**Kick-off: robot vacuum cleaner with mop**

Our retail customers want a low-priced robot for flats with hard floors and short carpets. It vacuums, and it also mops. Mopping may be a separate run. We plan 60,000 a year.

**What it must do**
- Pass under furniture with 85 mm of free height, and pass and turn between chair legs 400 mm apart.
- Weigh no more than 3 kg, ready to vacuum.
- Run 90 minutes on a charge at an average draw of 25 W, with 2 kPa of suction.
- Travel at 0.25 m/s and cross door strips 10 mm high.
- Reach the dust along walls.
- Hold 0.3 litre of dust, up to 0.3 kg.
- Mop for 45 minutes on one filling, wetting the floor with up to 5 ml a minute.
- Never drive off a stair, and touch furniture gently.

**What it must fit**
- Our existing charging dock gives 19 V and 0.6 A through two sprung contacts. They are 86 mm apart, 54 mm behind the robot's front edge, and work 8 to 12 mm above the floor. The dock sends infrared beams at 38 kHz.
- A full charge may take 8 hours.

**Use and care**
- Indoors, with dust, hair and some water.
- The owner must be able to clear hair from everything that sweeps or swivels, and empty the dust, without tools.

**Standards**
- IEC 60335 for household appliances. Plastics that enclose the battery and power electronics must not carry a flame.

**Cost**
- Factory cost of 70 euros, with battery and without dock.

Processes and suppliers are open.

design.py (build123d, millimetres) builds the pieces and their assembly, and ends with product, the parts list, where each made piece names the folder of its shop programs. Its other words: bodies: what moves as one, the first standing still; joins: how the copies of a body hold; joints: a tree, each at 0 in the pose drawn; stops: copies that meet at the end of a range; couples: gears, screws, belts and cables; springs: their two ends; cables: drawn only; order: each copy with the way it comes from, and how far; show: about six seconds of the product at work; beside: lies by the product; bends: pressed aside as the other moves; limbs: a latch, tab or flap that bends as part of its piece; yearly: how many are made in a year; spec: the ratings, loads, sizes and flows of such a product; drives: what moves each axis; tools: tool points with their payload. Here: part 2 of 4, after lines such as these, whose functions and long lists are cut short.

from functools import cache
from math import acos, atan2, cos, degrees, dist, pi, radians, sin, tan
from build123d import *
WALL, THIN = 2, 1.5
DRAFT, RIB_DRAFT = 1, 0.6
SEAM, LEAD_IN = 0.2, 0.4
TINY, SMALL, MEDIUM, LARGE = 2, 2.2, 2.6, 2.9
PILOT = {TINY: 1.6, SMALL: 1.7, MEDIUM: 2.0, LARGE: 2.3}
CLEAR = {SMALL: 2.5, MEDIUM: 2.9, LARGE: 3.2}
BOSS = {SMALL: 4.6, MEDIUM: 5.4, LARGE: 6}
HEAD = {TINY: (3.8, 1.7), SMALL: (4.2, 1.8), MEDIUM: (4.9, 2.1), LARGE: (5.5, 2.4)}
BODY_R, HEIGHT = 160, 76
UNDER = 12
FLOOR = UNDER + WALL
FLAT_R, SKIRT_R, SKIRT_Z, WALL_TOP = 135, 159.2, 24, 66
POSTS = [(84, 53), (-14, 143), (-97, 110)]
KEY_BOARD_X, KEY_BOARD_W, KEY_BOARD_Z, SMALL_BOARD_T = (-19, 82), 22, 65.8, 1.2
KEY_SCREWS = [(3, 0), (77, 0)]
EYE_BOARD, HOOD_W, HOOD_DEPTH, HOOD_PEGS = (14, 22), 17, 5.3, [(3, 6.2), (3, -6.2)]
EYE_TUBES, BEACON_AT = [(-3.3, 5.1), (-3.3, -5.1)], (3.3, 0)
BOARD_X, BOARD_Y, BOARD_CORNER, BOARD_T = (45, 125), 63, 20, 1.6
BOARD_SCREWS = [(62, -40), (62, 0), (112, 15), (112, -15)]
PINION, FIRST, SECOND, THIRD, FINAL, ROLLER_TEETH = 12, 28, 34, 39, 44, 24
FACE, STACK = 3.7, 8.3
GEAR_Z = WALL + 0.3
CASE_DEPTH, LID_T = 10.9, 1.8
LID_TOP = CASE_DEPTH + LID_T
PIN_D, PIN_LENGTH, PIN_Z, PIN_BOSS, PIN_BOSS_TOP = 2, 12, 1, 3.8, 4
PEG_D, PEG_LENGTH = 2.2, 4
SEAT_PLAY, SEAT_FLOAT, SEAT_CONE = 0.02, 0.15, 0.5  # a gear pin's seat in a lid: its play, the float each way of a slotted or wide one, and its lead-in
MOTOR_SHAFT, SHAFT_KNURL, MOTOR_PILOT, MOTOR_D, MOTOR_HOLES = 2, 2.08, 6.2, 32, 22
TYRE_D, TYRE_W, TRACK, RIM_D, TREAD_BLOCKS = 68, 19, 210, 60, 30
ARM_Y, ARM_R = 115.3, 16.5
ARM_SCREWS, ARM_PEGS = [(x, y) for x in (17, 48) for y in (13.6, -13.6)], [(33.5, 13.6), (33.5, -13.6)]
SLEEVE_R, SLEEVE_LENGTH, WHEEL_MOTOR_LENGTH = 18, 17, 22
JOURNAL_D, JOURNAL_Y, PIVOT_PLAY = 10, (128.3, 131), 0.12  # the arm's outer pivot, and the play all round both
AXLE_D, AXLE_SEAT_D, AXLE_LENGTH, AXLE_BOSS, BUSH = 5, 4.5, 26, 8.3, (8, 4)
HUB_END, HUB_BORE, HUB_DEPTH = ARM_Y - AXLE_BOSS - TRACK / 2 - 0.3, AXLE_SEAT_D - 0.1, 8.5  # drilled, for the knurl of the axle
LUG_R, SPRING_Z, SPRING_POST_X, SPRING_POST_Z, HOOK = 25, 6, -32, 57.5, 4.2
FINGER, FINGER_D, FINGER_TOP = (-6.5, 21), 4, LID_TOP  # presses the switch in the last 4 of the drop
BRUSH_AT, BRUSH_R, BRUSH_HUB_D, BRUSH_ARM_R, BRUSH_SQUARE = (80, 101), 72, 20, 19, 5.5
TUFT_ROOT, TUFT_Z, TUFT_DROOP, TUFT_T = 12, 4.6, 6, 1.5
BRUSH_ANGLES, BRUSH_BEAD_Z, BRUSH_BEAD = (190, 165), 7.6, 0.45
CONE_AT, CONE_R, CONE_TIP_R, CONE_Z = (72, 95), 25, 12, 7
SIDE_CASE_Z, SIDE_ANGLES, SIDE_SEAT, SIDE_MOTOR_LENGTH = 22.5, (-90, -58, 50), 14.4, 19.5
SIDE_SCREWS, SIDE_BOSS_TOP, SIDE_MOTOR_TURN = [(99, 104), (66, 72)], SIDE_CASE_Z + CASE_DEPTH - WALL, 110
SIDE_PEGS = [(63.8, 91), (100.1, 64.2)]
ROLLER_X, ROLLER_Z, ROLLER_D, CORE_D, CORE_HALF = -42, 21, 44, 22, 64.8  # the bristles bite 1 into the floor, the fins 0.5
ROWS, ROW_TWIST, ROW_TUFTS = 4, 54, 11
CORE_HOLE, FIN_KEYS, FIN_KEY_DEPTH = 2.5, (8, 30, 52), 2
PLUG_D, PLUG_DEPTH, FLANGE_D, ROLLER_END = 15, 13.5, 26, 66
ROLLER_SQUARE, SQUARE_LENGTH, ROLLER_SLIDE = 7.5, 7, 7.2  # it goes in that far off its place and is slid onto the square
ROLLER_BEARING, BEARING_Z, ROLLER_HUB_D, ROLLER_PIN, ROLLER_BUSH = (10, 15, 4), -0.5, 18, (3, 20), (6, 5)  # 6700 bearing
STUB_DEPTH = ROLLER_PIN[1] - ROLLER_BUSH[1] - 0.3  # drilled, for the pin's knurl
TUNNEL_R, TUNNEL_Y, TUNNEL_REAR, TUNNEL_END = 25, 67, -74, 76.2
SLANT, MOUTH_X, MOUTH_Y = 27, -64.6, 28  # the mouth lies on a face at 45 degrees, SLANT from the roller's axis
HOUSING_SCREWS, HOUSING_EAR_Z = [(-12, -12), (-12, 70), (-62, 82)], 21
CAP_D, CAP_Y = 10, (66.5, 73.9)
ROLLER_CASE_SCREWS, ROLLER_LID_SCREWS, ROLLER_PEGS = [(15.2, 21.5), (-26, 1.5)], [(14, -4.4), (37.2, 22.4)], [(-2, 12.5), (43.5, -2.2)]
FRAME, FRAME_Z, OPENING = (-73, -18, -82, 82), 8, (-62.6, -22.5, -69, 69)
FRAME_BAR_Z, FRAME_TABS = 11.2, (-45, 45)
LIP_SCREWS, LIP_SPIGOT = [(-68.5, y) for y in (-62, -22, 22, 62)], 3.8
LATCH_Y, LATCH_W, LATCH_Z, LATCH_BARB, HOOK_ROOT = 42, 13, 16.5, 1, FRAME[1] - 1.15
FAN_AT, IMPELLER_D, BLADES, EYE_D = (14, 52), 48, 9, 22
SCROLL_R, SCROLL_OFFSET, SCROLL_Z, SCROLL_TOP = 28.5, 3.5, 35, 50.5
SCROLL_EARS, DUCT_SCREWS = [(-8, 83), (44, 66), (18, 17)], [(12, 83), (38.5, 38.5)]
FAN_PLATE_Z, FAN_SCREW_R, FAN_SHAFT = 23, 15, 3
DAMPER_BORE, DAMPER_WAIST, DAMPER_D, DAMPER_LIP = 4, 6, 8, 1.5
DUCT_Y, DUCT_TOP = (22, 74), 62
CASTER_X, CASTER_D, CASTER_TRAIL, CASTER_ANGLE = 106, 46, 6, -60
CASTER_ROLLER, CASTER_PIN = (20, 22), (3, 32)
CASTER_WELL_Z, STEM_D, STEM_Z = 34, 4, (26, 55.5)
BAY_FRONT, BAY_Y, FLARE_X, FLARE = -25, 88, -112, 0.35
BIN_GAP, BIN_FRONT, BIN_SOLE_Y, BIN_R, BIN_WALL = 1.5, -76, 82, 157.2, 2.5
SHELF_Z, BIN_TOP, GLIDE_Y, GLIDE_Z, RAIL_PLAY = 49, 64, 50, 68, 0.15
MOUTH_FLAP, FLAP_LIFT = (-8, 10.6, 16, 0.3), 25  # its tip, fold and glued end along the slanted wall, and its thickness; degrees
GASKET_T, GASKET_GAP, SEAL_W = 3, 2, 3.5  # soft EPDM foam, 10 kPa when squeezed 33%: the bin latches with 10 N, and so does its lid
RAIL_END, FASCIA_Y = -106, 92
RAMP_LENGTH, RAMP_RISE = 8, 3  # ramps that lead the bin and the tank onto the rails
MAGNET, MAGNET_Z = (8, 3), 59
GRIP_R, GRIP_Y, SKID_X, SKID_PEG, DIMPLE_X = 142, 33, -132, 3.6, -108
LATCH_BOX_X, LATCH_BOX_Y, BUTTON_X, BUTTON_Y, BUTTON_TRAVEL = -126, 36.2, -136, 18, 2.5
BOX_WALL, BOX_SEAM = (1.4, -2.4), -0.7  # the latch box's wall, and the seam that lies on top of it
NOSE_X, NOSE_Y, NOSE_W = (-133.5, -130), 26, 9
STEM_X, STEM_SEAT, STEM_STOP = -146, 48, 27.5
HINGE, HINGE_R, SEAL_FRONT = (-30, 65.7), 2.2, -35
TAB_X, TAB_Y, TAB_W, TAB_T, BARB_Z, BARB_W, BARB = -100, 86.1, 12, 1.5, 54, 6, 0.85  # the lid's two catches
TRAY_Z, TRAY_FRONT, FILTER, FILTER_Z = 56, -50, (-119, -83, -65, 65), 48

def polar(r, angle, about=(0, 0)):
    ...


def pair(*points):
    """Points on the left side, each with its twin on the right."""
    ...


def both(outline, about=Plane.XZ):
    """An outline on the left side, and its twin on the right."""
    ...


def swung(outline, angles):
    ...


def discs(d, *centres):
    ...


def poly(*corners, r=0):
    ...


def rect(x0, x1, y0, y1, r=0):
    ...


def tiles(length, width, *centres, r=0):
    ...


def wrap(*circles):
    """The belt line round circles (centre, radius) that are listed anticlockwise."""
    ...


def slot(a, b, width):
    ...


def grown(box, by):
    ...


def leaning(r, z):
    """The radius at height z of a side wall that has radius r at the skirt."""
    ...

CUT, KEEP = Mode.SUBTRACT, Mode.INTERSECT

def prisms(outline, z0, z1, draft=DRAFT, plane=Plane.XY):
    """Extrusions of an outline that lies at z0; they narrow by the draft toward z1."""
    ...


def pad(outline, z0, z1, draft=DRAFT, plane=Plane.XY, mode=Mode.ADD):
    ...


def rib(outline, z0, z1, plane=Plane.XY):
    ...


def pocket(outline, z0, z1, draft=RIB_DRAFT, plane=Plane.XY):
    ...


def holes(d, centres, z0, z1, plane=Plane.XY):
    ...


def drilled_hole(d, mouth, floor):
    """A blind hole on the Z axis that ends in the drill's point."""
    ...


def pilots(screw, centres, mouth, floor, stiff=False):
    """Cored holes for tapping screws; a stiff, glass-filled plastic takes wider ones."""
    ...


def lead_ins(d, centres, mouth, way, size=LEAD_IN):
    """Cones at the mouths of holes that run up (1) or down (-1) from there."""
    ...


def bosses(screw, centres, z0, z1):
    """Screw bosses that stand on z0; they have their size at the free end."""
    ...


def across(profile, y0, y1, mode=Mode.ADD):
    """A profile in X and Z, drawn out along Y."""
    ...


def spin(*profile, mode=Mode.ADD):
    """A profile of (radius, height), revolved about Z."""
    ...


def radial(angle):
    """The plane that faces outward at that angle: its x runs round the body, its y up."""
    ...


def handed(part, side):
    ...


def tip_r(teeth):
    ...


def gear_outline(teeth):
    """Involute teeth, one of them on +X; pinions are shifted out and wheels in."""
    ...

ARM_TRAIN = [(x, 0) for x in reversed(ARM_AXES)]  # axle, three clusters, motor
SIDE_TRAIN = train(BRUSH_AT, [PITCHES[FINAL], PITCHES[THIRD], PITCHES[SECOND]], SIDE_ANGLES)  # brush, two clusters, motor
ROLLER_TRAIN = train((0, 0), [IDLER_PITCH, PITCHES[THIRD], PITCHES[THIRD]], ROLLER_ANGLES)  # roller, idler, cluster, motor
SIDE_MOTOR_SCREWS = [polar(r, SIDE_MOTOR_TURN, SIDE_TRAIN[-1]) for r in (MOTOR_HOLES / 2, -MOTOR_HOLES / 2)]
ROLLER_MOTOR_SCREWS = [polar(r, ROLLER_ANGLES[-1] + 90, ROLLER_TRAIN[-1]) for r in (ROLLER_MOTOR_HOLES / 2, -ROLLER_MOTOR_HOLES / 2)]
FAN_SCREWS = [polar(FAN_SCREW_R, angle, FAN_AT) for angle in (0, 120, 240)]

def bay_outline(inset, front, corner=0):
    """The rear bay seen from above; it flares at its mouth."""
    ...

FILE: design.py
def make_obstacle_hood():
    """Opaque tubes for the sender, its receiver and the dock's receiver; they shade out the echo of the bumper's window."""
    with BuildPart() as p:
        rib(tiles(EYE_BOARD[0], HOOD_W, r=0.5), 0, HOOD_DEPTH)
        pad(discs(1.4, *HOOD_PEGS), 0, -SMALL_BOARD_T, 4)
        pocket(tiles(5.4, 4.8, *EYE_TUBES) + tiles(5.4, 8.4, BEACON_AT), HOOD_DEPTH, 0)
        pocket(tiles(5.4, 3.2, (EYE_TUBES[0][0], 0)) + tiles(5.4, 2.2, *pair((BEACON_AT[0], 6.35))), HOOD_DEPTH, 1)
    return p.part


def make_key_board():
    with BuildPart() as p:
        pad(rect(*KEY_BOARD_X, -KEY_BOARD_W / 2, KEY_BOARD_W / 2), 0, SMALL_BOARD_T, 0)
        holes(CLEAR[SMALL], KEY_SCREWS, 0, SMALL_BOARD_T)
    return p.part


BOARD_OUTLINE = [(BOARD_X[0], -BOARD_Y), (BOARD_X[1] - BOARD_CORNER, -BOARD_Y), (BOARD_X[1], BOARD_CORNER - BOARD_Y),
                 (BOARD_X[1], BOARD_Y - BOARD_CORNER), (BOARD_X[1] - BOARD_CORNER, BOARD_Y), (BOARD_X[0], BOARD_Y)]


def make_main_board():
    with BuildPart() as p:
        pad(poly(*BOARD_OUTLINE), 0, BOARD_T, 0)
        holes(CLEAR[SMALL], BOARD_SCREWS, 0, BOARD_T)
        holes(CLEAR[LARGE], pair(POSTS[0]), 0, BOARD_T)
    return p.part


# Gears


def gear_wheel(teeth, hub_d):
    """A toothed wheel with its web thinned from both faces."""
    pad(gear_outline(teeth), 0, FACE, 0)
    rim = 2 * tip_r(teeth) - 6
    if rim - hub_d > 2:
        pocket(discs(rim) - discs(hub_d), 0, 1, 3)
        pocket(discs(rim) - discs(hub_d), FACE, FACE - 1, 3)


def pin_bore(boss_side):
    """A gear's running bore; at the end toward the case it is sunk for the pin's boss."""
    end, way = (STACK, -1) if boss_side > 0 else (0, 1)
    floor = end + way * (PIN_BOSS_TOP + 0.2 - GEAR_Z)
    holes(PIN_D + 0.15, [(0, 0)], 0, STACK)
    holes(PIN_BOSS + 0.3, [(0, 0)], end, floor)
    lead_ins(PIN_D + 0.15, [(0, 0)], floor, way)


def make_pinion(bore, lead_in=0.3):
    with BuildPart() as p:
        pad(gear_outline(PINION), 0, FACE, 0)
        holes(bore, [(0, 0)], 0, FACE)
        if lead_in:
            lead_ins(bore, [(0, 0)], 0, 1, lead_in)
            lead_ins(bore, [(0, 0)], FACE, -1, lead_in)
    return p.part


def make_cluster(teeth):
    with BuildPart() as p:
        gear_wheel(teeth, 2 * tip_r(PINION) + 0.6)
        pad(gear_outline(PINION), FACE, STACK, 0)
        pin_bore(1 if teeth == SECOND else -1)
    return p.part


def make_idler():
    with BuildPart() as p:
        gear_wheel(THIRD, 7)
        pad(discs(6.2), FACE, STACK)
        pin_bore(1)
    return p.part


def make_axle_gear():
    with BuildPart() as p:
        gear_wheel(FINAL, 11)
        pad(discs(8.4), FACE, STACK)
        holes(AXLE_D - 0.08, [(0, 0)], 0, STACK)
        holes(AXLE_D + 2.4, [(0, 0)], 0, 1.2)
        lead_ins(AXLE_D - 0.08, [(0, 0)], 1.2, 1)
    return p.part


BRUSH_GEAR_TOP = SIDE_CASE_Z + GEAR_Z + STACK
BRUSH_COLLAR_Z, BRUSH_SOCKET_Z = 11, 4


def bead_profile(depth):
    """In X and Z: the vee of a snap bead on each of two faces of the brush's square."""
    x, half = BRUSH_SQUARE / 2 + 0.1, (depth + 0.1) / tan(radians(25))
    return both(poly((x + 0.5, -half), (x, -half), (x - depth - 0.1, 0), (x, half), (x + 0.5, half)), Plane.YZ)


def brush_grooves():
    return prisms(Pos(0, BRUSH_GEAR_TOP - BRUSH_BEAD_Z) * bead_profile(BRUSH_BEAD + 0.05), -BRUSH_SQUARE, BRUSH_SQUARE, 0, Plane.XZ)


def make_brush_gear():
    """Wheel and output shaft in one; the square end carries the brush, whose beads click into its two grooves."""
    shoulder = BRUSH_GEAR_TOP - BRUSH_COLLAR_Z
    with BuildPart() as p:
        gear_wheel(FINAL, 9)
        rib(discs(9), FACE, STACK)
        rib(discs(8), FACE, shoulder)
        rib(tiles(BRUSH_SQUARE, BRUSH_SQUARE, r=0.8), shoulder, BRUSH_GEAR_TOP - BRUSH_SOCKET_Z - 0.4)
        chamfer(p.edges().group_by(Axis.Z)[-1], 0.5)
        add(brush_grooves(), mode=CUT)
        pad(discs(6), 0, -LID_T)
        pocket(discs(3.4), -LID_T, shoulder + 4)
    return p.part


def make_roller_gear():
    """It runs in a ball bearing behind its square, and on a steel pin at the back; 6 of the square drive the roller."""
    bore, seat = ROLLER_BEARING[0], GEAR_Z + STACK - BEARING_Z - ROLLER_BEARING[2]
    shoulder = GEAR_Z + STACK + TUNNEL_Y + THIN - ROLLER_END - 0.2
    with BuildPart() as p:
        gear_wheel(ROLLER_TEETH, bore + 1.2)
        rib(discs(bore + 1.2), FACE, seat)
        rib(discs(bore + 0.09), seat, shoulder)
        rib(tiles(ROLLER_SQUARE, ROLLER_SQUARE, r=1.2), shoulder, shoulder + SQUARE_LENGTH)
        chamfer(p.edges().group_by(Axis.Z)[-1], 0.8)
        drilled_hole(ROLLER_PIN[0], 0, STUB_DEPTH)
        lead_ins(ROLLER_PIN[0], [(0, 0)], 0, 1)
    return p.part


def gear_seats(pins, bore, pegs):
    """In a case: a boss for each gear pin to be pressed into, and holes for the lid's pegs."""
    pad(discs(PIN_BOSS, *pins), WALL, PIN_BOSS_TOP)
    holes(bore, pins, PIN_Z, PIN_BOSS_TOP)
    lead_ins(bore, pins, PIN_BOSS_TOP, -1, 0.3)
    pocket(discs(PEG_D + 0.25, *pegs), CASE_DEPTH, WALL)


def pin_seats(pins, width):
    """The seat of the slowest pin is round and locates the lid, the last is a slot that points at it, and one between them is wide."""
    first, *between, last = pins
    with BuildSketch() as s:
        with Locations(first):
            Circle(width / 2)
        with Locations(last):
            SlotCenterToCenter(2 * SEAT_FLOAT, width, rotation=degrees(atan2(last[1] - first[1], last[0] - first[0])))
        if between:
            with Locations(*between):
                Circle(width / 2 + SEAT_FLOAT)
    return s.sketch


def gear_lid(outline, pins, pegs, screws, screw=SMALL):
    """A flat lid with blind, coned seats that carry the gear pins' other ends; its two pointed pegs find the case first."""
    pad(outline, CASE_DEPTH, LID_TOP)
    pad(discs(5, *pins), LID_TOP - 0.5, LID_TOP + 1.3, 10)
    pad(discs(PEG_D, *pegs), CASE_DEPTH, CASE_DEPTH - PEG_LENGTH + 1.2, 0)
    pad(discs(PEG_D, *pegs), CASE_DEPTH - PEG_LENGTH + 1.2, CASE_DEPTH - PEG_LENGTH, 28)
    pocket(pin_seats(pins, PIN_D + SEAT_PLAY), 0, PIN_Z + PIN_LENGTH + 0.1, 0)
    pocket(pin_seats(pins, PIN_D + 2 * SEAT_CONE), CASE_DEPTH, CASE_DEPTH + SEAT_CONE + 0.1, 45)
    holes(CLEAR[screw], screws, 0, LID_TOP + 1)


# Wheel arm: its origin is the pivot on the face toward the wheel, x runs to the axle and z outward


def make_arm_case(side):
    pivot, axle = ARM_TRAIN[-1], ARM_TRAIN[0]
    with BuildPart() as p:
        rib(slot(pivot, axle, 2 * ARM_R), 0, CASE_DEPTH)
        pocket(slot(pivot, axle, 2 * ARM_R - 3.2) - discs(BOSS[SMALL], *ARM_SCREWS, *ARM_PEGS), CASE_DEPTH, WALL, DRAFT)
        # The sleeve round the motor is the arm's inner journal; a lug over it takes the spring and the switch's finger
        pad(discs(2 * SLEEVE_R), 0, WALL, 0)
        rib(discs(2 * SLEEVE_R) - discs(MOTOR_D + 0.1), 0, -SLEEVE_LENGTH)
        pad(wrap(((0, LUG_R), 3.5), ((0, ARM_R + 4), 5.5)), 0, WALL, 0)
        pad(discs(BOSS[LARGE], (0, LUG_R)), WALL, SPRING_Z - 0.6)
        pad(slot(FINGER, (FINGER[0] / 2, ARM_R - 1.5), FINGER_D + 2), 0, WALL, 0)
        pad(discs(FINGER_D, FINGER), WALL, FINGER_TOP)
        # Axle boss with a seat for a bush at each end
        pad(discs(BUSH[0] + 4, axle), 0, -AXLE_BOSS)
        pocket(discs(BUSH[0], axle), -AXLE_BOSS, BUSH[1] - AXLE_BOSS)
        pocket(discs(BUSH[0], axle), WALL, WALL - BUSH[1])
        holes(AXLE_D + 1, [axle], -AXLE_BOSS, WALL)
        lead_ins(BUSH[0], [axle], -AXLE_BOSS, 1)
        lead_ins(BUSH[0], [axle], WALL, -1, 0.3)
        lead_ins(MOTOR_D + 0.4, [pivot], -SLEEVE_LENGTH, 1)
        gear_seats(ARM_TRAIN[1:-1], PIN_D - 0.02, ARM_PEGS)
        holes(MOTOR_PILOT + 0.1, [pivot], -1, WALL)
        holes(2.7, pair((0, MOTOR_HOLES / 2)), -1, WALL)
        pilots(SMALL, ARM_SCREWS, CASE_DEPTH, WALL, stiff=True)
        pilots(SMALL, [(0, LUG_R)], SPRING_Z, -1, stiff=True)
    return handed(p.part, side)


def make_arm_lid():
    with BuildPart() as p:
        gear_lid(slot(ARM_TRAIN[-1], ARM_TRAIN[0], 2 * ARM_R), ARM_TRAIN[1:-1], ARM_PEGS, ARM_SCREWS)
        pad(discs(JOURNAL_D) - discs(JOURNAL_D - 3.6), LID_TOP, JOURNAL_Y[1] - ARM_Y, 0)  # the outer journal
    return p.part


AXLE_R, AXLE_SEAT_R, AXLE_STEP = AXLE_D / 2, AXLE_SEAT_D / 2, 8 - AXLE_LENGTH  # the wheel's seat is stepped down, so that its knurl passes the bushes
AXLE_PROFILE = [(0, 1), (AXLE_R + 0.7, 1), (AXLE_R + 1, 0.7), (AXLE_R + 1, 0), (AXLE_R, 0), (AXLE_R, AXLE_STEP + 0.4), (AXLE_SEAT_R, AXLE_STEP),
                (AXLE_SEAT_R, 0.5 - AXLE_LENGTH), (AXLE_SEAT_R - 0.4, -AXLE_LENGTH), (0, -AXLE_LENGTH)]


def make_axle():
    with BuildPart() as p:
        spin(*AXLE_PROFILE)
    return p.part


def rim_outside():
    r, half = RIM_D / 2, TYRE_W / 2
    return [(r - 0.2, -half), (r, -1), (r + 0.8, -0.9), (r + 0.8, 0.9), (r, 1), (r - 0.2, half)]


def make_wheel():
    """Open toward the arm; a ridge round the rim keys the tyre."""
    r, half = RIM_D / 2, TYRE_W / 2
    with BuildPart() as p:
        spin((0, -half), (r - 5, -half), (r - 4.5, 0.5 - half), (r - 4, -half), *rim_outside(), (r - 2, half), (r - 2.3, 2.2 - half), (0, 2.2 - half))
        pad(discs(2 * AXLE_D), 1 - half, HUB_END)
        rib(swung(rect(AXLE_D - 1, r - 1.5, -0.7, 0.7), range(0, 360, 60)), 1 - half, HUB_END - 1)
        drilled_hole(HUB_BORE, HUB_END, HUB_END - HUB_DEPTH)
    return p.part


def make_tyre():
    """Two rows of blocks, staggered by half a pitch."""
    r, half, pitch = TYRE_D / 2, TYRE_W / 2, 360 / TREAD_BLOCKS
    groove = rect(r - 1.8, r + 2, -1.3, 1.3)
    with BuildPart() as p:
        spin(*rim_outside(), (r - 1.2, half), (r - 0.3, half - 1.2), (r, 0), (r - 0.3, 1.2 - half), (r - 1.2, -half))
        pocket(swung(groove, [k * pitch for k in range(TREAD_BLOCKS)]), half + 1, -0.5, 1.5)
        pocket(swung(groove, [(k + 0.5) * pitch for k in range(TREAD_BLOCKS)]), -half - 1, 0.5, 1.5)
    return p.part


def make_coil(outer, wire, length):
    with BuildPart() as p:
        pad(discs(outer) - discs(outer - 2 * wire), 0, length, 0)
    return p.part


# Side brush


def side_outline(grow):
    brush, third, second, motor = SIDE_TRAIN
    return wrap((brush, tip_r(FINAL) + grow), (third, tip_r(THIRD) + grow), (second, tip_r(SECOND) + grow), (motor, tip_r(PINION) + 2 + grow))


def side_ears():
    return slot(SIDE_SCREWS[0], SIDE_SCREWS[1], 7)


def make_side_case(side):
    with BuildPart() as p:
        pad(side_outline(2.1), CASE_DEPTH, 0)
        pad(side_ears(), CASE_DEPTH - WALL, CASE_DEPTH, 0)
        pad(discs(BOSS[SMALL], *SIDE_PEGS), CASE_DEPTH, 0)
        pocket(side_outline(0.7) - discs(BOSS[SMALL], *SIDE_PEGS), CASE_DEPTH, WALL, DRAFT)
        pad(discs(11.6, BRUSH_AT), 0, FLOOR + 0.5 - SIDE_CASE_Z)
        pocket(discs(8.1, BRUSH_AT), WALL, FLOOR - SIDE_CASE_Z)
        lead_ins(8.1, [BRUSH_AT], WALL, -1, 0.3)
        gear_seats(SIDE_TRAIN[1:-1], PIN_D - 0.06, SIDE_PEGS)
        holes(CLEAR[MEDIUM], SIDE_SCREWS, 0, CASE_DEPTH)
    return handed(p.part, side)


def make_side_lid(side):
    motor = SIDE_TRAIN[-1]
    with BuildPart() as p:
        pad(discs(MOTOR_D - 1, motor), CASE_DEPTH, SIDE_SEAT)
        gear_lid(side_outline(2.1) + side_ears() + discs(BOSS[SMALL], *SIDE_PEGS), SIDE_TRAIN[1:-1], SIDE_PEGS, SIDE_SCREWS, MEDIUM)
        holes(6.2, [BRUSH_AT], 0, SIDE_SEAT)
        lead_ins(6.2, [BRUSH_AT], CASE_DEPTH, 1)
        pocket(discs(MOTOR_PILOT + 0.15, motor), SIDE_SEAT, 0)
        holes(5.4, SIDE_MOTOR_SCREWS, 0, CASE_DEPTH + 2.2)
        holes(2.7, SIDE_MOTOR_SCREWS, 0, SIDE_SEAT)
    return handed(p.part, side)


def make_felt_washer():
    """Grips the brush's shaft, wipes the end of its bearing, and keeps hair out of the gears."""
    with BuildPart() as p:
        pad(discs(14) - discs(7.4), 0, 2, 0)
    return p.part


TUFT_PLACES = [Rot(Z=angle) * Pos(TUFT_ROOT, 0, TUFT_Z) * Rot(Y=TUFT_DROOP) for angle in (0, 120, 240)]
STUB_PLACE = Rot(Z=180) * Pos(BRUSH_HUB_D / 2 - 1, 0, 5)


def make_tuft():
    """A bundle of bristles that fans out toward its tip."""
    length, neck, tip = BRUSH_R - TUFT_ROOT, 1.4, 4.5
    with BuildPart() as p:
        pad(poly((0, -neck), (length, -tip), (length, tip), (0, neck)), -TUFT_T / 2, TUFT_T / 2, 0)
        for y in (-2.7, -0.9, 0.9, 2.7):
            pocket(poly((length / 2, 0.6 * y + 0.1), (length / 2, 0.6 * y - 0.1), (length + 1, y - 0.25), (length + 1, y + 0.25)), -TUFT_T, TUFT_T, 0)
    return p.part


def make_stub_tuft():
    """A short tuft that wipes the tip of the cone."""
    with BuildPart() as p:
        pad(poly((0, -1), (5, -1.7), (5, 1.7), (0, 1)), -TUFT_T / 2, TUFT_T / 2, 0)
    return p.part


def make_brush_hub():
    """Its socket slides onto the shaft's square; two beads hold it there, and let go at a pull of about 15 N."""
    r, top = BRUSH_HUB_D / 2, CONE_Z - 0.5
    with BuildPart() as p:
        spin((0, 1.5), (4, 1.7), (7.5, 2.3), (r, 3.4), (r, top), (r - 2, top), (r - 2.1, 4.4), (5.6, 4), (0, 4))
        for end in (top, 2.1):
            pad(swung(poly((r - 1.3, -4.6), (BRUSH_ARM_R, -3), (BRUSH_ARM_R, 3), (r - 1.3, 4.6)), (0, 120, 240)), 3.9, end, 3)
        pad(tiles(BRUSH_SQUARE + 4, BRUSH_SQUARE + 4, r=2.8), 3.5, BRUSH_COLLAR_Z)
        pad(tiles(1.4, 2 * r - 2), 3.6, top - 0.3)
        pocket(tiles(BRUSH_SQUARE + 0.2, BRUSH_SQUARE + 0.2, r=0.8), BRUSH_COLLAR_Z, BRUSH_SOCKET_Z)
        across(Pos(0, BRUSH_BEAD_Z) * bead_profile(BRUSH_BEAD), -1.5, 1.5)
        add([*[place * make_tuft() for place in TUFT_PLACES], STUB_PLACE * make_stub_tuft()], mode=CUT)
    return p.part


# Roller


def slant_z(x, distance):
    """The height at x of a face at 45 degrees that lies that far from the roller's axis."""
    return ROLLER_Z + x - ROLLER_X + distance * 2**0.5


def tunnel_profile(inset):
    r, rear, front = TUNNEL_R - inset, TUNNEL_REAR + inset, ROLLER_X + TUNNEL_R - inset
    top, foot, lean = ROLLER_Z + r, FLOOR - inset, 0.2
    with BuildSketch() as s:
        with BuildLine():
            Polyline((ROLLER_X, top), (top - slant_z(0, SLANT - inset), top), (rear + lean, slant_z(rear + lean, SLANT - inset)), (rear, foot), (front + (lean if inset else -lean / 2), foot), (front, ROLLER_Z))
            RadiusArc((front, ROLLER_Z), (ROLLER_X, top), -r)
        make_face()
    return s.sketch


def latch_windows():
    return tiles(7, 4, (LATCH_Y, LATCH_Z + 2), (-LATCH_Y, LATCH_Z + 2))


def cap_pocket(grow=0):
    """Room for the bearing cap's hub while the roller is off its square."""
    return rect(ROLLER_X - CAP_D / 2 - 0.5 - grow, ROLLER_X + CAP_D / 2 + 0.5 + grow, TUNNEL_Y, CAP_Y[1] + ROLLER_SLIDE + 0.3 + grow)


def make_roller_housing():
    near, far, cap_top = TUNNEL_Y + THIN, TUNNEL_END + THIN, ROLLER_Z + CAP_D / 2 + 0.5
    (top_x, top_z), (rear_x, rear_z) = mounts = [(ROLLER_X + x, ROLLER_Z + z) for x, z in ROLLER_CASE_SCREWS]
    with BuildPart() as p:
        across(tunnel_profile(0), -near - 1, far + 1)
        with BuildPart(mode=KEEP):
            for height in (FLOOR, SHELF_Z):
                rib(rect(-100, 0, -near - 0.4, far + 0.6), ROLLER_Z, height)
        rib(rect(top_x - 3.5, top_x + 2.8, -near, 7 - near), top_z - 5, top_z + 2.8)
        for height in (FLOOR, cap_top + WALL):
            rib(cap_pocket(WALL) & rect(-100, 0, TUNNEL_END + 0.5, BAY_Y), ROLLER_Z, height)
        for x, y in HOUSING_SCREWS[:2]:
            pad(slot((x, y), (x - 6.4, y), 7), HOUSING_EAR_Z, HOUSING_EAR_Z + WALL, 0)
        pad(slot(HOUSING_SCREWS[2], (HOUSING_SCREWS[2][0], TUNNEL_END), 7), HOUSING_EAR_Z, HOUSING_EAR_Z + WALL, 0)
        with BuildPart(mode=CUT):
            across(tunnel_profile(WALL), -near, far)
            pad(rect(-100, 0, -TUNNEL_Y, TUNNEL_END), FLOOR, SHELF_Z, RIB_DRAFT, mode=KEEP)
            pocket(rect(TUNNEL_REAR, rear_x + 2.2, -near, 5.8 - near), rear_z - 2.2, SHELF_Z, -RIB_DRAFT)
        pocket(cap_pocket(), FLOOR, cap_top)
        pocket(tiles(11, 2 * MOUTH_Y, (MOUTH_X, 0), r=3), ROLLER_Z, SHELF_Z)
        pocket(tiles(8, 9.6, *[(FRAME[1], y) for y in FRAME_TABS]), FLOOR, FLOOR + 3, DRAFT)
        pocket(latch_windows(), TUNNEL_REAR - 1, TUNNEL_REAR + 3, 0, Plane.YZ)
        holes(CLEAR[MEDIUM], HOUSING_SCREWS, FLOOR, HOUSING_EAR_Z + WALL)
        holes(ROLLER_HUB_D + 0.2, [(ROLLER_X, ROLLER_Z)], TUNNEL_Y - 1, near + 1, Plane.XZ)
        holes(PILOT[SMALL], mounts, near - 5.2, near + 1, Plane.XZ)
        across(rect(-100, 0, 0, HEIGHT), -near, -near - 2, CUT)
    return p.part


def roller_case_outline(grow):
    roller, idler, cluster, motor = ROLLER_TRAIN
    return wrap((roller, tip_r(ROLLER_TEETH) + grow), (cluster, tip_r(THIRD) + grow), (motor, 10.6 + grow), (idler, tip_r(THIRD) + grow))


def make_roller_case():
    """Its origin is the roller's axis on the face toward the housing; z points outward."""
    _, outer, width = ROLLER_BEARING
    with BuildPart() as p:
        rib(roller_case_outline(2), 0, CASE_DEPTH)
        pad(discs(BOSS[SMALL] + 0.4, *ROLLER_PEGS), 0, CASE_DEPTH)
        pad(slot((0, 0), ROLLER_CASE_SCREWS[1], 8), 0, WALL, 0)
        pocket(roller_case_outline(0.6) - discs(BOSS[SMALL], *ROLLER_LID_SCREWS, *ROLLER_PEGS), CASE_DEPTH, WALL, RIB_DRAFT)
        pad(discs(ROLLER_HUB_D), 0, -THIN)
        pad(discs(ROLLER_HUB_D), WALL, BEARING_Z + width)
        holes(outer - 0.04, [(0, 0)], BEARING_Z, BEARING_Z + width)
        holes(outer - 1.4, [(0, 0)], -THIN, BEARING_Z)
        lead_ins(outer, [(0, 0)], BEARING_Z + width, -1, 0.3)
        gear_seats(ROLLER_TRAIN[1:-1], PIN_D - 0.02, ROLLER_PEGS)
        holes(10.1, [ROLLER_TRAIN[-1]], -1, WALL)
        holes(2.7, ROLLER_MOTOR_SCREWS, -1, WALL)
        holes(CLEAR[SMALL], ROLLER_CASE_SCREWS, -1, WALL)
        pilots(SMALL, ROLLER_LID_SCREWS, CASE_DEPTH, WALL, stiff=True)
    return p.part


def make_roller_lid():
    d, length = ROLLER_BUSH
    with BuildPart() as p:
        outline = (roller_case_outline(2) + discs(BOSS[SMALL], *ROLLER_PEGS)) & rect(-20, 80, UNDER + 0.2 - ROLLER_Z, 40)
        gear_lid(outline, ROLLER_TRAIN[1:-1], ROLLER_PEGS, ROLLER_LID_SCREWS)
        pad(discs(d + 3.6), LID_TOP - 0.5, CASE_DEPTH + length + 1.4)
        holes(d - 0.04, [(0, 0)], 0, CASE_DEPTH + length)
        holes(d - 2, [(0, 0)], 0, CASE_DEPTH + length + 0.4)
        lead_ins(d, [(0, 0)], CASE_DEPTH, 1, 0.3)
    return p.part


def on_chevron(turn, z):
    """A place on a row that sweeps back from the roller's middle to both ends; its z points outward."""
    return Location(radial(turn + ROW_TWIST * (0.5 - abs(z) / CORE_HALF))) * Pos(0, z)


FIN_TURNS = [360 * (k + 0.5) / ROWS for k in range(ROWS)]
KEY_PLACES = [on_chevron(turn, way * z) for turn in FIN_TURNS for z in FIN_KEYS for way in (1, -1)]
ROW_PLACES = [on_chevron(turn + 180 / ROWS, way * (k + 0.5) * 5.75) for turn in FIN_TURNS for k in range(ROW_TUFTS) for way in (1, -1)]


def fin_keys():
    """Blind drilled holes under the fins, which their melt fills."""
    r, floor = CORE_HOLE / 2, CORE_D / 2 - FIN_KEY_DEPTH
    with BuildPart() as p:
        spin((0, floor - 0.6 * r), (r, floor), (r, CORE_D / 2 + 0.2), (0, CORE_D / 2 + 0.2))
    return [place * p.part for place in KEY_PLACES]


def make_roller_core(drilled=True):
    with BuildPart() as p:
        pad(discs(CORE_D), -CORE_HALF, CORE_HALF, 0)
        for way in (1, -1):
            pocket(discs(PLUG_D), way * CORE_HALF, way)
        if drilled:
            add([*fin_keys(), *[place * prisms(discs(CORE_HOLE), 5, CORE_D, 0)[0] for place in ROW_PLACES]], mode=CUT)
    return p.part


def make_roller_plug(driven=True):
    """Closes the core: with a square socket at the drive, with the seat of a pin at the far end."""
    bore, face = PLUG_D / 2, ROLLER_END - CORE_HALF
    with BuildPart() as p:
        spin((0, face), (FLANGE_D / 2, face), (FLANGE_D / 2, 0), (bore - 0.03, 0), (bore - 0.18, -PLUG_DEPTH), (0, -PLUG_DEPTH))
        if driven:
            pocket(tiles(ROLLER_SQUARE + 0.25, ROLLER_SQUARE + 0.25, r=1), face, face - SQUARE_LENGTH - 0.3)
            pocket(discs(PLUG_D - 3.6), -PLUG_DEPTH, face - SQUARE_LENGTH - 2.3)
        else:
            pocket(discs(PLUG_D - 3.4) - discs(ROLLER_PIN[0] + 4), -PLUG_DEPTH, -0.6)
            holes(ROLLER_PIN[0], [(0, 0)], face, -PLUG_DEPTH)
            lead_ins(ROLLER_PIN[0], [(0, 0)], face, -1)
    return p.part


def chevron(section):
    """A section that is swept along a row, in two halves."""
    return [Solid.make_loft([(Pos(Z=way * k * CORE_HALF / 4) * Rot(Z=ROW_TWIST * (0.5 - k / 4)) * section).face().outer_wire() for k in range(5)]) for way in (1, -1)]

def make_roller_fin(swell=0):
    """All four fins, moulded onto the core in one shot; keys in its holes and a collar at each end lock them there."""
    root, tip, thick, thin = CORE_D / 2 - 1, ROLLER_D / 2 - 0.5, 1.8 + swell, 0.65 + swell
    with BuildPart() as p:
        add([Rot(Z=turn) * half for half in chevron(poly((root, -thick), (tip, -thin), (tip, thin), (root, thick))) for turn in FIN_TURNS])
        for way in (1, -1):
            pad(discs(CORE_D + 3), way * (CORE_HALF - 2.4), way * CORE_HALF, 0)
        holes(CORE_D, [(0, 0)], -CORE_HALF, CORE_HALF)
        add(fin_keys())
    return p.part


def make_roller_tuft():  # the filaments and their staple are drawn as one body
    r = (CORE_HOLE + 0.06) / 2
    with BuildPart() as p:
        spin((0, CORE_D / 2 - 3.2), (r, CORE_D / 2 - 3.2), (r, CORE_D / 2), (r + 0.4, ROLLER_D / 2), (0, ROLLER_D / 2))
    return p.part


def make_bearing_cap():
    """A plate that closes the tunnel and is located by its walls; the pin's tip bears on the floor of its hub."""
    (d, seat), length = ROLLER_BUSH, CAP_Y[1] - CAP_Y[0]
    with BuildPart() as p:
        pad(Pos(-ROLLER_X, -ROLLER_Z) * (tunnel_profile(WALL + 0.15) & rect(-100, 0, UNDER + 0.1, HEIGHT)), 0, -WALL, 0)
        rib(discs(CAP_D), -WALL, -length)
        holes(d - 0.05, [(0, 0)], 0, -seat)
        holes(ROLLER_PIN[0] + 0.8, [(0, 0)], 0, 1.2 - length)
        lead_ins(d, [(0, 0)], 0, -1, 0.3)
    return p.part


def make_roller_frame():
    """Its latches lean forward and are chamfered, so that they swing in past the housing's wall; each lets go at about 7 N."""
    rear, front, right, left = FRAME
    sill, tip = LATCH_Z + 0.1, TUNNEL_REAR + WALL - LATCH_BARB
    latch = poly((-65.7, FRAME_Z + 2), (-65.9, 25.5), (-68.6, 25.5), (-69.9, 24), (-71.8, sill), (-71.9, 13.6), (-75.5, 11.5), (-75.5, FRAME_Z),
                 (-70.4, FRAME_Z), (-70.25, sill), (-68.5, 23.8), (-67.5, 23.8), (-67.3, FRAME_Z + 2))
    barb = poly((-71, sill), (tip, sill), (tip, sill + 0.5), (-70.3, sill + 4.8))
    tab = poly((front - 3.2, FRAME_Z + 1), (HOOK_ROOT, FRAME_Z + 1), (HOOK_ROOT, FLOOR + 0.2), (front + 0.4, FLOOR + 0.2), (front + 0.4, FLOOR + 1.6), (front - 1.8, FLOOR + 1.6))
    buttress = poly((CAP_Y[1] + 0.15, FRAME_Z + 1), (CAP_Y[1] + 2.15, FRAME_Z + 1), (CAP_Y[1] + 1.95, ROLLER_Z + 4), (CAP_Y[1] + 0.9, ROLLER_Z + 4), (CAP_Y[1] + 0.25, ROLLER_Z - 1))
    with BuildPart() as p:
        pad(rect(*FRAME, r=1.5), UNDER, FRAME_Z, 8)
        pocket(rect(OPENING[0] - 1, front - WALL, right + WALL, left - WALL), UNDER, FRAME_Z + WALL, 0)
        pocket(rect(rear + THIN, OPENING[0] + 1, right + WALL, left - WALL), UNDER, FRAME_BAR_Z, 0)
        pad(rect(rear, rear + THIN, right + WALL, ROLLER_END), UNDER, FLOOR, 0)
        pocket(rect(*OPENING, r=1), FRAME_Z, UNDER, 4)
        with BuildPart():  # a rib carries the bearing cap, and a buttress wedges it toward the drive
            pad(buttress, ROLLER_X - CAP_D, ROLLER_X + CAP_D, 0, Plane.YZ)
            pad(tiles(CAP_D, 20, (ROLLER_X, CAP_Y[1])), FRAME_Z, HEIGHT, RIB_DRAFT, mode=KEEP)
            rib(rect(ROLLER_X - 0.9, ROLLER_X + 0.9, OPENING[3] + 0.5, CAP_Y[1] + 1), FRAME_Z + 1, ROLLER_Z - CAP_D / 2)
        for y in FRAME_TABS:
            across(tab, y - 4, y + 4)
        pocket(both(tiles(5, 26, (rear, LATCH_Y))), 0, FRAME_Z + 1.4, 0)
        pocket(both(tiles(11.4, LATCH_W + 2.4, (rear, LATCH_Y))), 0, FLOOR, 0)
        for y in (LATCH_Y, -LATCH_Y):
            with BuildPart():
                across(latch, y - LATCH_W, y + LATCH_W)
                pad(tiles(40, LATCH_W, (rear, y)), FRAME_Z, HEIGHT, RIB_DRAFT, mode=KEEP)
            across(barb, y - 2.2, y + 2.2)
        pocket(both(rect(tip - 0.3, -71.8, LATCH_Y - 2.4, LATCH_Y + 2.4)), sill, 0, -RIB_DRAFT)
        pocket(both(tiles(2.6, 0.9, *[(rear, LATCH_Y + y) for y in (-5, -3.5, 3.5, 5)])), 0, FRAME_Z + 0.5, 0)  # grip marks
        holes(HEAD[SMALL][0] + 0.4, LIP_SCREWS, 0, FRAME_Z + 1.9)
        holes(CLEAR[SMALL], LIP_SCREWS, 0, FLOOR)
    return p.part


def lip_outline(front):
    return rect(-71.2, front, -TUNNEL_Y + 1, TUNNEL_Y - 1) - both(tiles(13, LATCH_W + 1.2, (-72, LATCH_Y)))


def make_pickup_lip():
    """A blade that wipes the floor behind the roller; the lip bar squeezes its flange from 1.2 to 1."""
    edge, top, knee = OPENING[0] + 0.25, FRAME_BAR_Z + 1.2, FRAME_Z + WALL + 0.1
    with BuildPart() as p:
        pad(lip_outline(edge - 0.6), FRAME_BAR_Z, top, 0)
        across(poly((edge - 1.1, top), (edge - 1.1, knee), (edge, knee), (edge, FRAME_Z), (edge + 3.5, 0), (edge + 4.3, 0), (edge + 1.25, FRAME_Z - 0.4), (edge + 0.95, knee), (edge - 0.35, top)), 1 - TUNNEL_Y, TUNNEL_Y - 1)
        holes(LIP_SPIGOT, LIP_SCREWS, 0, FLOOR)
    return p.part


def make_lip_bar():
    with BuildPart() as p:
        pad(lip_outline(OPENING[0] - 0.6), FRAME_BAR_Z + 1, FLOOR, 0)
        bosses(SMALL, LIP_SCREWS, FLOOR - 1, FLOOR + 4)
        pad(discs(LIP_SPIGOT, *LIP_SCREWS), FRAME_BAR_Z + 1, FRAME_BAR_Z)
        pilots(SMALL, LIP_SCREWS, FRAME_BAR_Z, FLOOR + 3.1)
    return p.part


# Fan


def scroll_outline(grow):
    x, y = FAN_AT[0] - SCROLL_OFFSET, FAN_AT[1]
    return discs(2 * (SCROLL_R + grow), (x, y)) + rect(x - SCROLL_R - grow + 2, x - 8 + grow, y - 36 - (grow <= 0), y - 5)


def duct_outline(grow):
    x, y = FAN_AT
    mouth = BAY_FRONT + GASKET_GAP - (grow <= 0)
    return poly((mouth, DUCT_Y[0] - grow), (mouth + 8, DUCT_Y[0] - grow), (x + 3, y - 15 - grow), (x + 3, y + 15 + grow), (mouth + 8, DUCT_Y[1] + grow), (mouth, DUCT_Y[1] + grow)) + discs(32 + 2 * grow, FAN_AT)


def make_fan_scroll():
    centre = (FAN_AT[0] - SCROLL_OFFSET, FAN_AT[1])
    with BuildPart() as p:
        rib(scroll_outline(WALL), SCROLL_Z, SCROLL_TOP)
        rib(discs(BOSS[SMALL] + 0.8, *DUCT_SCREWS), SCROLL_Z, SCROLL_TOP)
        for ear in SCROLL_EARS:
            pad(slot(ear, centre, DAMPER_D + 1.4), SCROLL_Z, SCROLL_Z + WALL, 0)
        pocket(scroll_outline(0), SCROLL_TOP, SCROLL_Z + WALL, DRAFT)
        bosses(SMALL, FAN_SCREWS, SCROLL_Z + 1, FAN_PLATE_Z)
        holes(8, [FAN_AT], 0, HEIGHT)
        holes(DAMPER_WAIST, SCROLL_EARS, 0, HEIGHT)
        pilots(SMALL, FAN_SCREWS, FAN_PLATE_Z, SCROLL_Z)
        pilots(SMALL, DUCT_SCREWS, SCROLL_TOP, SCROLL_Z + WALL)
    return p.part


IMPELLER_Z, BLADE_HEIGHT, IMPELLER_HUB, IMPELLER_BORE = SCROLL_Z + 2.8, 7, (-2.6, 4.2), FAN_SHAFT - 0.03


def blades():
    """Backward-curved; their tops stand 0.5 deep in the shroud."""
    inner, outer = EYE_D / 2 + 1, IMPELLER_D / 2 - 1.3
    with BuildSketch() as blade:
        with BuildLine():
            ThreePointArc(polar(inner, 0), polar((inner + outer) / 2, -30), polar(outer, -51))
            Line(polar(outer, -51), polar(outer + 0.5, -46))
            ThreePointArc(polar(outer + 0.5, -46), polar((inner + outer) / 2 + 0.8, -24.5), polar(inner + 0.9, 7))
            Line(polar(inner + 0.9, 7), polar(inner, 0))
        make_face()
    return prisms(swung(blade.sketch, range(0, 360, 360 // BLADES)), THIN - 0.5, THIN + BLADE_HEIGHT + 0.5, RIB_DRAFT)


def make_impeller():
    with BuildPart() as p:
        spin((0, IMPELLER_HUB[0]), (3.3, IMPELLER_HUB[0]), (3.4, 0), (IMPELLER_D / 2, 0), (IMPELLER_D / 2, THIN), (7, THIN), (3.6, 3), (3.2, IMPELLER_HUB[1]), (0, IMPELLER_HUB[1]))
        add(blades())
        holes(IMPELLER_BORE, [(0, 0)], *IMPELLER_HUB)
    return p.part


def make_impeller_shroud():  # on its motor the rotor is balanced to G6.3 by spotting the land at the rim; the spots are left out
    """Grooves for the blades centre it for the weld."""
    z, eye, r = THIN + BLADE_HEIGHT, EYE_D / 2, IMPELLER_D / 2
    with BuildPart() as p:
        spin((eye + 0.1, z), (r, z), (r, z + 2.2), (r - 2.5, z + 2.2), (r - 3, z + 1.4), (eye + 1.4, z + 1.4), (eye + 1.2, z + 3.7), (eye, z + 3.7))
        add(blades(), mode=CUT)
    return p.part


def duct_flange():
    return rect(BAY_FRONT + GASKET_GAP, BAY_FRONT + GASKET_GAP + THIN, DUCT_Y[0] - 4, DUCT_Y[1] + 4)


def make_fan_duct():
    """Its floor closes the scroll; its walls lead from the bin's outlet to the impeller's eye."""
    floor = SCROLL_TOP + WALL
    with BuildPart() as p:
        pad(scroll_outline(WALL) + duct_outline(WALL + 0.3) + discs(BOSS[SMALL] + 2, *DUCT_SCREWS) + duct_flange(), SCROLL_TOP, floor, 0)
        rib(duct_outline(WALL) + duct_flange(), floor, DUCT_TOP)
        pad(duct_flange(), SCROLL_TOP, SHELF_Z, 0)
        pocket(duct_outline(0), DUCT_TOP, floor)
        holes(EYE_D, [FAN_AT], 0, floor)
        holes(CLEAR[SMALL], DUCT_SCREWS, 0, floor)
    return p.part


def make_duct_cover():
    with BuildPart() as p:
        pad(duct_outline(WALL), DUCT_TOP, DUCT_TOP + WALL, 0)
        pad(duct_flange(), DUCT_TOP, DUCT_TOP + 3.5)
    return p.part


def make_gasket(length, width, web):
    with BuildPart() as p:
        pad(tiles(length + 2 * web, width + 2 * web, r=2) - tiles(length, width, r=1), 0, GASKET_T, 0)
    return p.part


# Caster: the cup's origin is on the floor under the stem, and the roller trails toward -x


def make_caster_cup():
    """The roller's pin snaps into two slots, and comes out with the roller for cleaning."""
    (d, width), r, axis_z = CASTER_ROLLER, CASTER_D / 2, CASTER_ROLLER[0] / 2
    dome = lambda inset: [Pos(x, 0, z + inset) * discs(2 * (radius - inset)) for x, radius, z in ((-CASTER_TRAIL, 15.8, 4), (-CASTER_TRAIL / 3, r - 2.4, 8.5), (0, r, 14))]
    nest = lambda grow: tiles(d + 2 + 2 * grow, width + 1 + 2 * grow, (-CASTER_TRAIL, 0), r=6 + grow)
    with BuildPart() as p:
        loft(dome(0))
        pad(discs(2 * r), 14, 22)
        with BuildPart(mode=CUT):
            loft(dome(WALL))
            pad(discs(2 * r - 2 * WALL), 14 + WALL, 23, -RIB_DRAFT)
            pad(nest(1.8) + tiles(6, 2 * r, (-CASTER_TRAIL, 0)), 0, axis_z + 3, RIB_DRAFT, mode=CUT)
        rib(nest(1.7), axis_z, d + 3)
        rib(discs(STEM_D + 4.6), d + 2, CASTER_WELL_Z - 0.5)
        pocket(nest(0), 0, d + 1)
        pocket(discs(STEM_D + 0.07), CASTER_WELL_Z, STEM_Z[0])
        pocket(discs(STEM_D - 1), STEM_Z[0], d + 2.6)
        pin_r, throat = CASTER_PIN[0] / 2, CASTER_PIN[0] / 2 - 0.15
        way_in = poly((-throat, 0), (-throat, -1.2), (-pin_r - 0.5, -3.5), (-pin_r - 0.6, -axis_z), (pin_r + 0.6, -axis_z), (pin_r + 0.5, -3.5), (throat, -1.2), (throat, 0))
        across(Pos(-CASTER_TRAIL, axis_z) * (discs(2 * pin_r + 0.04) + way_in), -CASTER_PIN[1] / 2 - 0.2, CASTER_PIN[1] / 2 + 0.2, CUT)
    return p.part


def make_caster_roller():
    r, half = CASTER_ROLLER[0] / 2, CASTER_ROLLER[1] / 2
    with BuildPart() as p:
        with BuildSketch(Plane.XZ):
            with BuildLine():
                ThreePointArc((r - 3, -half), (r, 0), (r - 3, half))
                Polyline((r - 3, half), (0, half), (0, -half), (r - 3, -half))
            make_face()
        revolve()
        for way in (1, -1):
            pocket(discs(2 * r - 8) - discs(6), way * half, way, DRAFT)
            pocket(discs(CASTER_PIN[0] + 0.2), 0, way * half, -RIB_DRAFT)
    return p.part


STEM_GROOVE = (3.2, 23, 1.2)  # for the grip ring: diameter, height, width
STEM_R, STEM_LENGTH = STEM_D / 2, STEM_Z[1] - STEM_Z[0]
STEM_PROFILE = [(0, 0), (STEM_R - 0.4, 0), (STEM_R, 0.5), (STEM_R, STEM_LENGTH - 0.9), (STEM_R - 0.5, STEM_LENGTH - 0.4), (0.6, STEM_LENGTH), (0, STEM_LENGTH)]


def make_caster_stem():
    """It runs 21 deep in a greased socket and carries the robot on its crown; it pulls out by hand with its grip ring."""
    d, z, width = STEM_GROOVE
    with BuildPart() as p:
        spin(*STEM_PROFILE)
        pocket(discs(2 * STEM_D) - discs(d), z, z + width, 0)
    return p.part


# Dustbin and water tank


@cache
def container(inset, reach, corner):
    """The shape that fills the bay as far forward as reach: its outside, or the room that far inside it."""
    top, slant, front = BIN_TOP + inset, SLANT + GASKET_GAP + inset, BIN_FRONT - inset
    with BuildPart() as p:
        spin((0, UNDER + inset), (FLAT_R - inset / 4, UNDER + inset), (BIN_R - inset, SKIRT_Z - 1 + 0.6 * inset), (leaning(BIN_R, top + 1) - inset, top), (0, top))
        pad(bay_outline(BIN_GAP + inset, reach - 0.7 - inset, max(corner - inset, 0)), 0, HEIGHT, -RIB_DRAFT, mode=KEEP)
        shelf = SHELF_Z + inset
        across(poly((front - 0.5, 0), (front, slant_z(front, slant)), (shelf - slant_z(0, slant), shelf), (0, shelf), (0, 0)), -BODY_R, BODY_R, CUT)
        with BuildPart(mode=CUT):  # the rebates that ride on the rails open toward the front
            rail, toe = FLOOR + RAIL_PLAY + inset, BIN_FRONT - RAMP_LENGTH - inset / 5
            pad(both(rect(-170, 0, BIN_SOLE_Y - inset, BODY_R)), UNDER - 1, HEIGHT)
            across(poly((-170, 0), (BIN_FRONT + RAMP_LENGTH, 0), (toe + 2 * RAMP_LENGTH, rail + 2 * RAMP_RISE), (toe, rail), (-170, rail)), -BODY_R, BODY_R, KEEP)
        # The finger grip and the skid's recess
        pocket(rect(-170, 0, -GRIP_Y - inset, GRIP_Y + inset) - discs(2 * (GRIP_R - inset)) - rect(-100, 1, -50, 50), UNDER - 1, SKIRT_Z + 1 + inset, DRAFT)
        pocket(tiles(12 + 2 * inset, 16 + 2 * inset, (SKID_X, 0), r=1 + inset), UNDER - 1, FLOOR + 2 + inset, DRAFT)
    return p.part


def latch_box(grow):
    return rect(-170, LATCH_BOX_X + grow, -LATCH_BOX_Y - grow, LATCH_BOX_Y + grow)


def top_outline(inset, z=BIN_TOP, box=BOX_SEAM + SEAM / 2, reach=BAY_FRONT, corner=0):
    """The container's outline at height z, less the latch box."""
    spread = z * tan(radians(RIB_DRAFT))
    return (bay_outline(BIN_GAP + inset - spread, reach - 0.7 - inset + spread, corner) & discs(2 * (leaning(BIN_R, z + 1) - inset))) - latch_box(box)


def seal_outline(inset, z, box, front, more=0):
    return top_outline(inset + more, z, box + more) & rect(-170, front - more, -BODY_R, BODY_R)


# The outer edges of the two seals in the bin
LID_SEAL = (1.15, BIN_TOP, BOX_SEAM + 0.25, SEAL_FRONT - 0.15)
TRAY_SEAL = (BIN_WALL + 0.15, TRAY_Z, BOX_WALL[0] - 0.2, TRAY_FRONT)


def make_seal(*edge):
    with BuildPart() as p:
        pad(seal_outline(*edge) - seal_outline(*edge, SEAL_W), 0, GASKET_T, 0)
    return p.part


def container_shell(reach, corner, inner_walls):
    """What bin and tank share: the shell, the latch box and the guide for the button's stem."""
    add(container(0, reach, corner))
    add(container(BIN_WALL, reach, corner), mode=CUT)
    with BuildPart() as inside:
        rib(latch_box(BOX_WALL[0]) - latch_box(BOX_WALL[1]), UNDER, BIN_TOP)
        rib(discs(8, (STEM_X, 0)), SKIRT_Z, STEM_SEAT)
        for outline, top in inner_walls:
            rib(outline, UNDER, top)
        add(container(WALL / 2, reach, corner), mode=KEEP)
    add(inside.part)
    pocket(discs(4.6, (STEM_X, 0)), STEM_SEAT, STEM_STOP)


def bin_outlet():
    return rect(*DUCT_Y, SCROLL_TOP + WALL, DUCT_TOP - THIN, r=1)


def tab_recess():
    """In X and Z: room for a tab of the lid, and for a fingernail under its end."""
    return rect(TAB_X - TAB_W / 2 - 1, TAB_X + TAB_W / 2 + 1, BARB_Z - 7, BIN_TOP + 1)


def tab_window():
    return rect(TAB_X - BARB_W / 2 - 0.8, TAB_X + BARB_W / 2 + 0.8, BARB_Z - 0.05, BARB_Z + 3.5)


def front_chamfer(reach, top):
    """Breaks a container's leading top edge, which passes the bay's ledges and contacts."""
    across(poly((reach - 2.4, top), (reach + 0.6, top - 1.5), (reach + 0.6, top)), -BODY_R, BODY_R, CUT)


MAGNET_X = BAY_FRONT - BIN_WALL - 0.4


def make_bin():
    x, z = HINGE
    side, face = BAY_Y - BIN_GAP + BIN_TOP * tan(radians(RIB_DRAFT)), TAB_Y - 0.15
    # A ledge for the tray's seal; for the lid's, a rebate in the rim and a cross wall, which the outlet passes in a tunnel
    ledge = rect(-165, TRAY_FRONT - 0.6, -110, 110) - seal_outline(BIN_WALL + 1.2, UNDER, BOX_WALL[0] + 1.2, TRAY_FRONT - 3) - latch_box(0)
    cross_wall = rect(SEAL_FRONT - 3.2, SEAL_FRONT - 0.6, -110, 110) + rect(SEAL_FRONT - 1, BAY_FRONT, DUCT_Y[0] - 2.2, DUCT_Y[1] + 2.2)
    with BuildPart() as p:
        container_shell(BAY_FRONT, 0, [(ledge, TRAY_Z - GASKET_GAP), (cross_wall, BIN_TOP - GASKET_GAP)])
        pocket(seal_outline(*LID_SEAL, -0.15), HEIGHT, BIN_TOP - GASKET_GAP, 0)
        pocket(tiles(11, 2 * MOUTH_Y, (MOUTH_X - 1.4, 0), r=3), ROLLER_Z + 8, SHELF_Z + 1)
        pad(discs(SKID_PEG, (SKID_X, 0)), FLOOR + 2.5, UNDER - 0.5, 0)
        pocket(bin_outlet(), BAY_FRONT + 1, SEAL_FRONT - 4, RIB_DRAFT, Plane.YZ)
        pad(rect(BAY_FRONT - BIN_WALL, BAY_FRONT - 0.1, 0.1 - side, side - 0.1), BIN_TOP - 0.5, BIN_TOP + WALL, 0)
        front_chamfer(BAY_FRONT, BIN_TOP + WALL)
        d, t = MAGNET  # a pocket for the magnet that tells the robot that the bin is in
        rib(rect(MAGNET_X - t - 1.8, MAGNET_X + 1, -d / 2 - 1.8, d / 2 + 1.8), SHELF_Z + 1, MAGNET_Z + 2)
        pocket(rect(MAGNET_X - t - 0.05, MAGNET_X, -d / 2 - 0.05, d / 2 + 0.05), SHELF_Z + BIN_WALL, MAGNET_Z + 2, -RIB_DRAFT)
        rib(rect(MAGNET_X - t - 1, MAGNET_X + 0.5, -0.7, 0.7), SHELF_Z + 1, MAGNET_Z - d / 2)
        pocket(discs(4, (DIMPLE_X, 0)), UNDER, UNDER + 0.4, 45)
        for way in (1, -1):  # cheeks of the lid's hinge
            across(poly((x - 3.5, BIN_TOP - 0.5), (x - 2.5, GLIDE_Z), (x + 2, GLIDE_Z), (BAY_FRONT - 0.15, BIN_TOP + WALL), (BAY_FRONT - 0.1, BIN_TOP - 0.5)), way * (side - BIN_WALL + 0.1), way * (side - 0.1))
            across(tab_recess(), way * face, way * BODY_R, CUT)
        pad(both(poly((face - 0.5, BARB_Z), (face + BARB, BARB_Z), (face + BARB, BARB_Z + 0.5), (face - 0.1, BARB_Z + 3.3), (face - 0.5, BARB_Z + 3.3)), Plane.YZ), TAB_X - BARB_W / 2, TAB_X + BARB_W / 2, 0, Plane.YZ)
        holes(PIN_D + 0.2, [(x, z)], -BODY_R, BODY_R, Plane.XZ)
    return p.part


def glide_ribs(reach):
    nose, foot = reach - 10, BIN_TOP + 1
    with BuildPart() as ribs:
        rib(both(rect(-128, nose, GLIDE_Y - 0.8, GLIDE_Y + 0.8)), foot, GLIDE_Z)
        across(poly((nose, foot), (nose, GLIDE_Z), (nose - RAMP_LENGTH, GLIDE_Z)), -BODY_R, BODY_R, CUT)
    add(ribs.part)


def make_bin_lid():
    x, z = HINGE
    half = BAY_Y - BIN_GAP + BIN_TOP * tan(radians(RIB_DRAFT)) - BIN_WALL - SEAM
    tabs = both(rect(TAB_X - TAB_W / 2, TAB_X + TAB_W / 2, TAB_Y, TAB_Y + TAB_T))
    with BuildPart() as p:
        pad(top_outline(0.3) - rect(x, 0, -BODY_R, BODY_R) - both(rect(x - 5, 0, half, BODY_R)), BIN_TOP, BIN_TOP + WALL, 0)
        across(discs(2 * HINGE_R, HINGE), -half, half)
        pocket(tiles(3 * HINGE_R, 2 * half - 24, (x, 0)), HEIGHT, BIN_TOP + WALL, 0)
        glide_ribs(BAY_FRONT)
        rib(both(rect(FILTER[0] + 3, FILTER[1] - 3, FILTER[3] - 0.9, FILTER[3] + 1.1)), BIN_TOP + 1, TRAY_Z + WALL)  # press the filter and the tray home
        pad(tabs, BIN_TOP, BIN_TOP + WALL, 0)
        rib(tabs, BIN_TOP, BARB_Z - 2.6)
        for way in (1, -1):
            across(tab_window(), way * (TAB_Y - 0.5), way * BODY_R, CUT)
            holes(PIN_D + 0.04, [(x, z)], way * (half - 7.5), way * BODY_R, Plane.XZ)
    return p.part


def make_filter_tray():
    """Parts the dust from the clean air; a grid under its pocket is the first sieve."""
    x0, x1, y0, y1 = FILTER
    grid, top = FILTER_Z - GASKET_GAP, TRAY_Z + WALL
    with BuildPart() as p:
        pad(seal_outline(*TRAY_SEAL), TRAY_Z, top, 0)
        rib(rect(*grown(FILTER, 1.8), r=3), TRAY_Z, grid - THIN)
        pad(tiles(2, 44, ((x1 + TRAY_FRONT) / 2, 0), r=0.9), top, BIN_TOP - 0.3)  # the grip that it is lifted out by
        pocket(rect(*grown(FILTER, 0.04), r=1.5), top, grid)  # the filter's card frame wedges in the taper
        pocket(tiles((x1 - x0) / 2 - 3, 8, *[((x0 + x1) / 2 + way * ((x1 - x0) / 4 - 0.5), y) for way in (1, -1) for y in range(y0 + 10, y1, 10)]), grid - 2, grid, 0)
    return p.part


def make_mouth_flap():
    """As the air stream lifts it; it is cut flat, and falls back over the bin's mouth when the fan stops."""
    tip, fold, end, t = MOUTH_FLAP
    lifted = polar(fold - tip, 180 - FLAP_LIFT, (fold, 0))
    with BuildPart() as p:
        across(poly((end, 0), (end, t), (fold + t * tan(radians(FLAP_LIFT / 2)), t), polar(t, 90 - FLAP_LIFT, lifted), lifted, (fold, 0)), -MOUTH_Y - 3, MOUTH_Y + 3)
    return p.part


def make_foam_filter():
    with BuildPart() as p:
        pad(rect(*FILTER, r=2), 0, GASKET_T, 0)
    return p.part


def make_fascia():
    with BuildPart() as p:
        spin(*[(leaning(BIN_R, z + 1) + out, z) for out, z in ((0.05, SKIRT_Z + 1), (WALL, SKIRT_Z + 1.3), (WALL, GLIDE_Z - 0.3), (0.05, GLIDE_Z))])
        pad(rect(-170, 0, -FASCIA_Y, FASCIA_Y), 0, HEIGHT, 0, mode=KEEP)
    return p.part


def button_outline(grow):
    return rect(-170, BUTTON_X + grow, -BUTTON_Y - grow, BUTTON_Y + grow, r=9 + grow)


def make_latch_plate():
    with BuildPart() as p:
        pad(latch_box(BOX_SEAM - SEAM / 2) & discs(2 * leaning(BIN_R, BIN_TOP)), BIN_TOP, BIN_TOP + WALL, 0)
        pocket(button_outline(0.3), BIN_TOP, HEIGHT, 0)
        pocket(both(rect(NOSE_X[0] - 0.3, NOSE_X[1] + 0.3, NOSE_Y - NOSE_W / 2 - 0.3, NOSE_Y + NOSE_W / 2 + 0.3)), BIN_TOP, HEIGHT, 0)
    return p.part


def make_release_button():
    """Pressing it draws down the two noses that hook behind the top cover's ledges."""
    reach, base = leaning(BIN_R, BIN_TOP) - BIN_WALL - 0.5, BIN_TOP - WALL
    with BuildPart() as p:
        pad(latch_box(-2.6) & discs(2 * reach), base, BIN_TOP, 0)
        pad(button_outline(0) & discs(2 * reach), BIN_TOP, GLIDE_Z)
        pocket(button_outline(-THIN) & discs(2 * (reach - THIN)), base, GLIDE_Z - WALL, DRAFT)
        for y in (NOSE_Y, -NOSE_Y):
            across(poly((NOSE_X[0], BIN_TOP), (NOSE_X[0], GLIDE_Z), (NOSE_X[0] + 0.7, GLIDE_Z), (NOSE_X[1], BIN_TOP + WALL), (NOSE_X[1], BIN_TOP)), y - NOSE_W / 2, y + NOSE_W / 2)
        rib(discs(4.4, (STEM_X, 0)), GLIDE_Z - 1, STEM_STOP + BUTTON_TRAVEL)
    return p.part


def make_skid():
    with BuildPart() as p:
        pad(tiles(9.6, 9, r=1), FLOOR + 2, UNDER - 3, 3)
        fillet(p.edges().group_by(Axis.Z)[0].filter_by(Axis.Y), 0.8)
        holes(SKID_PEG + 0.1, [(0, 0)], UNDER - 1, FLOOR + 2)
    return p.part
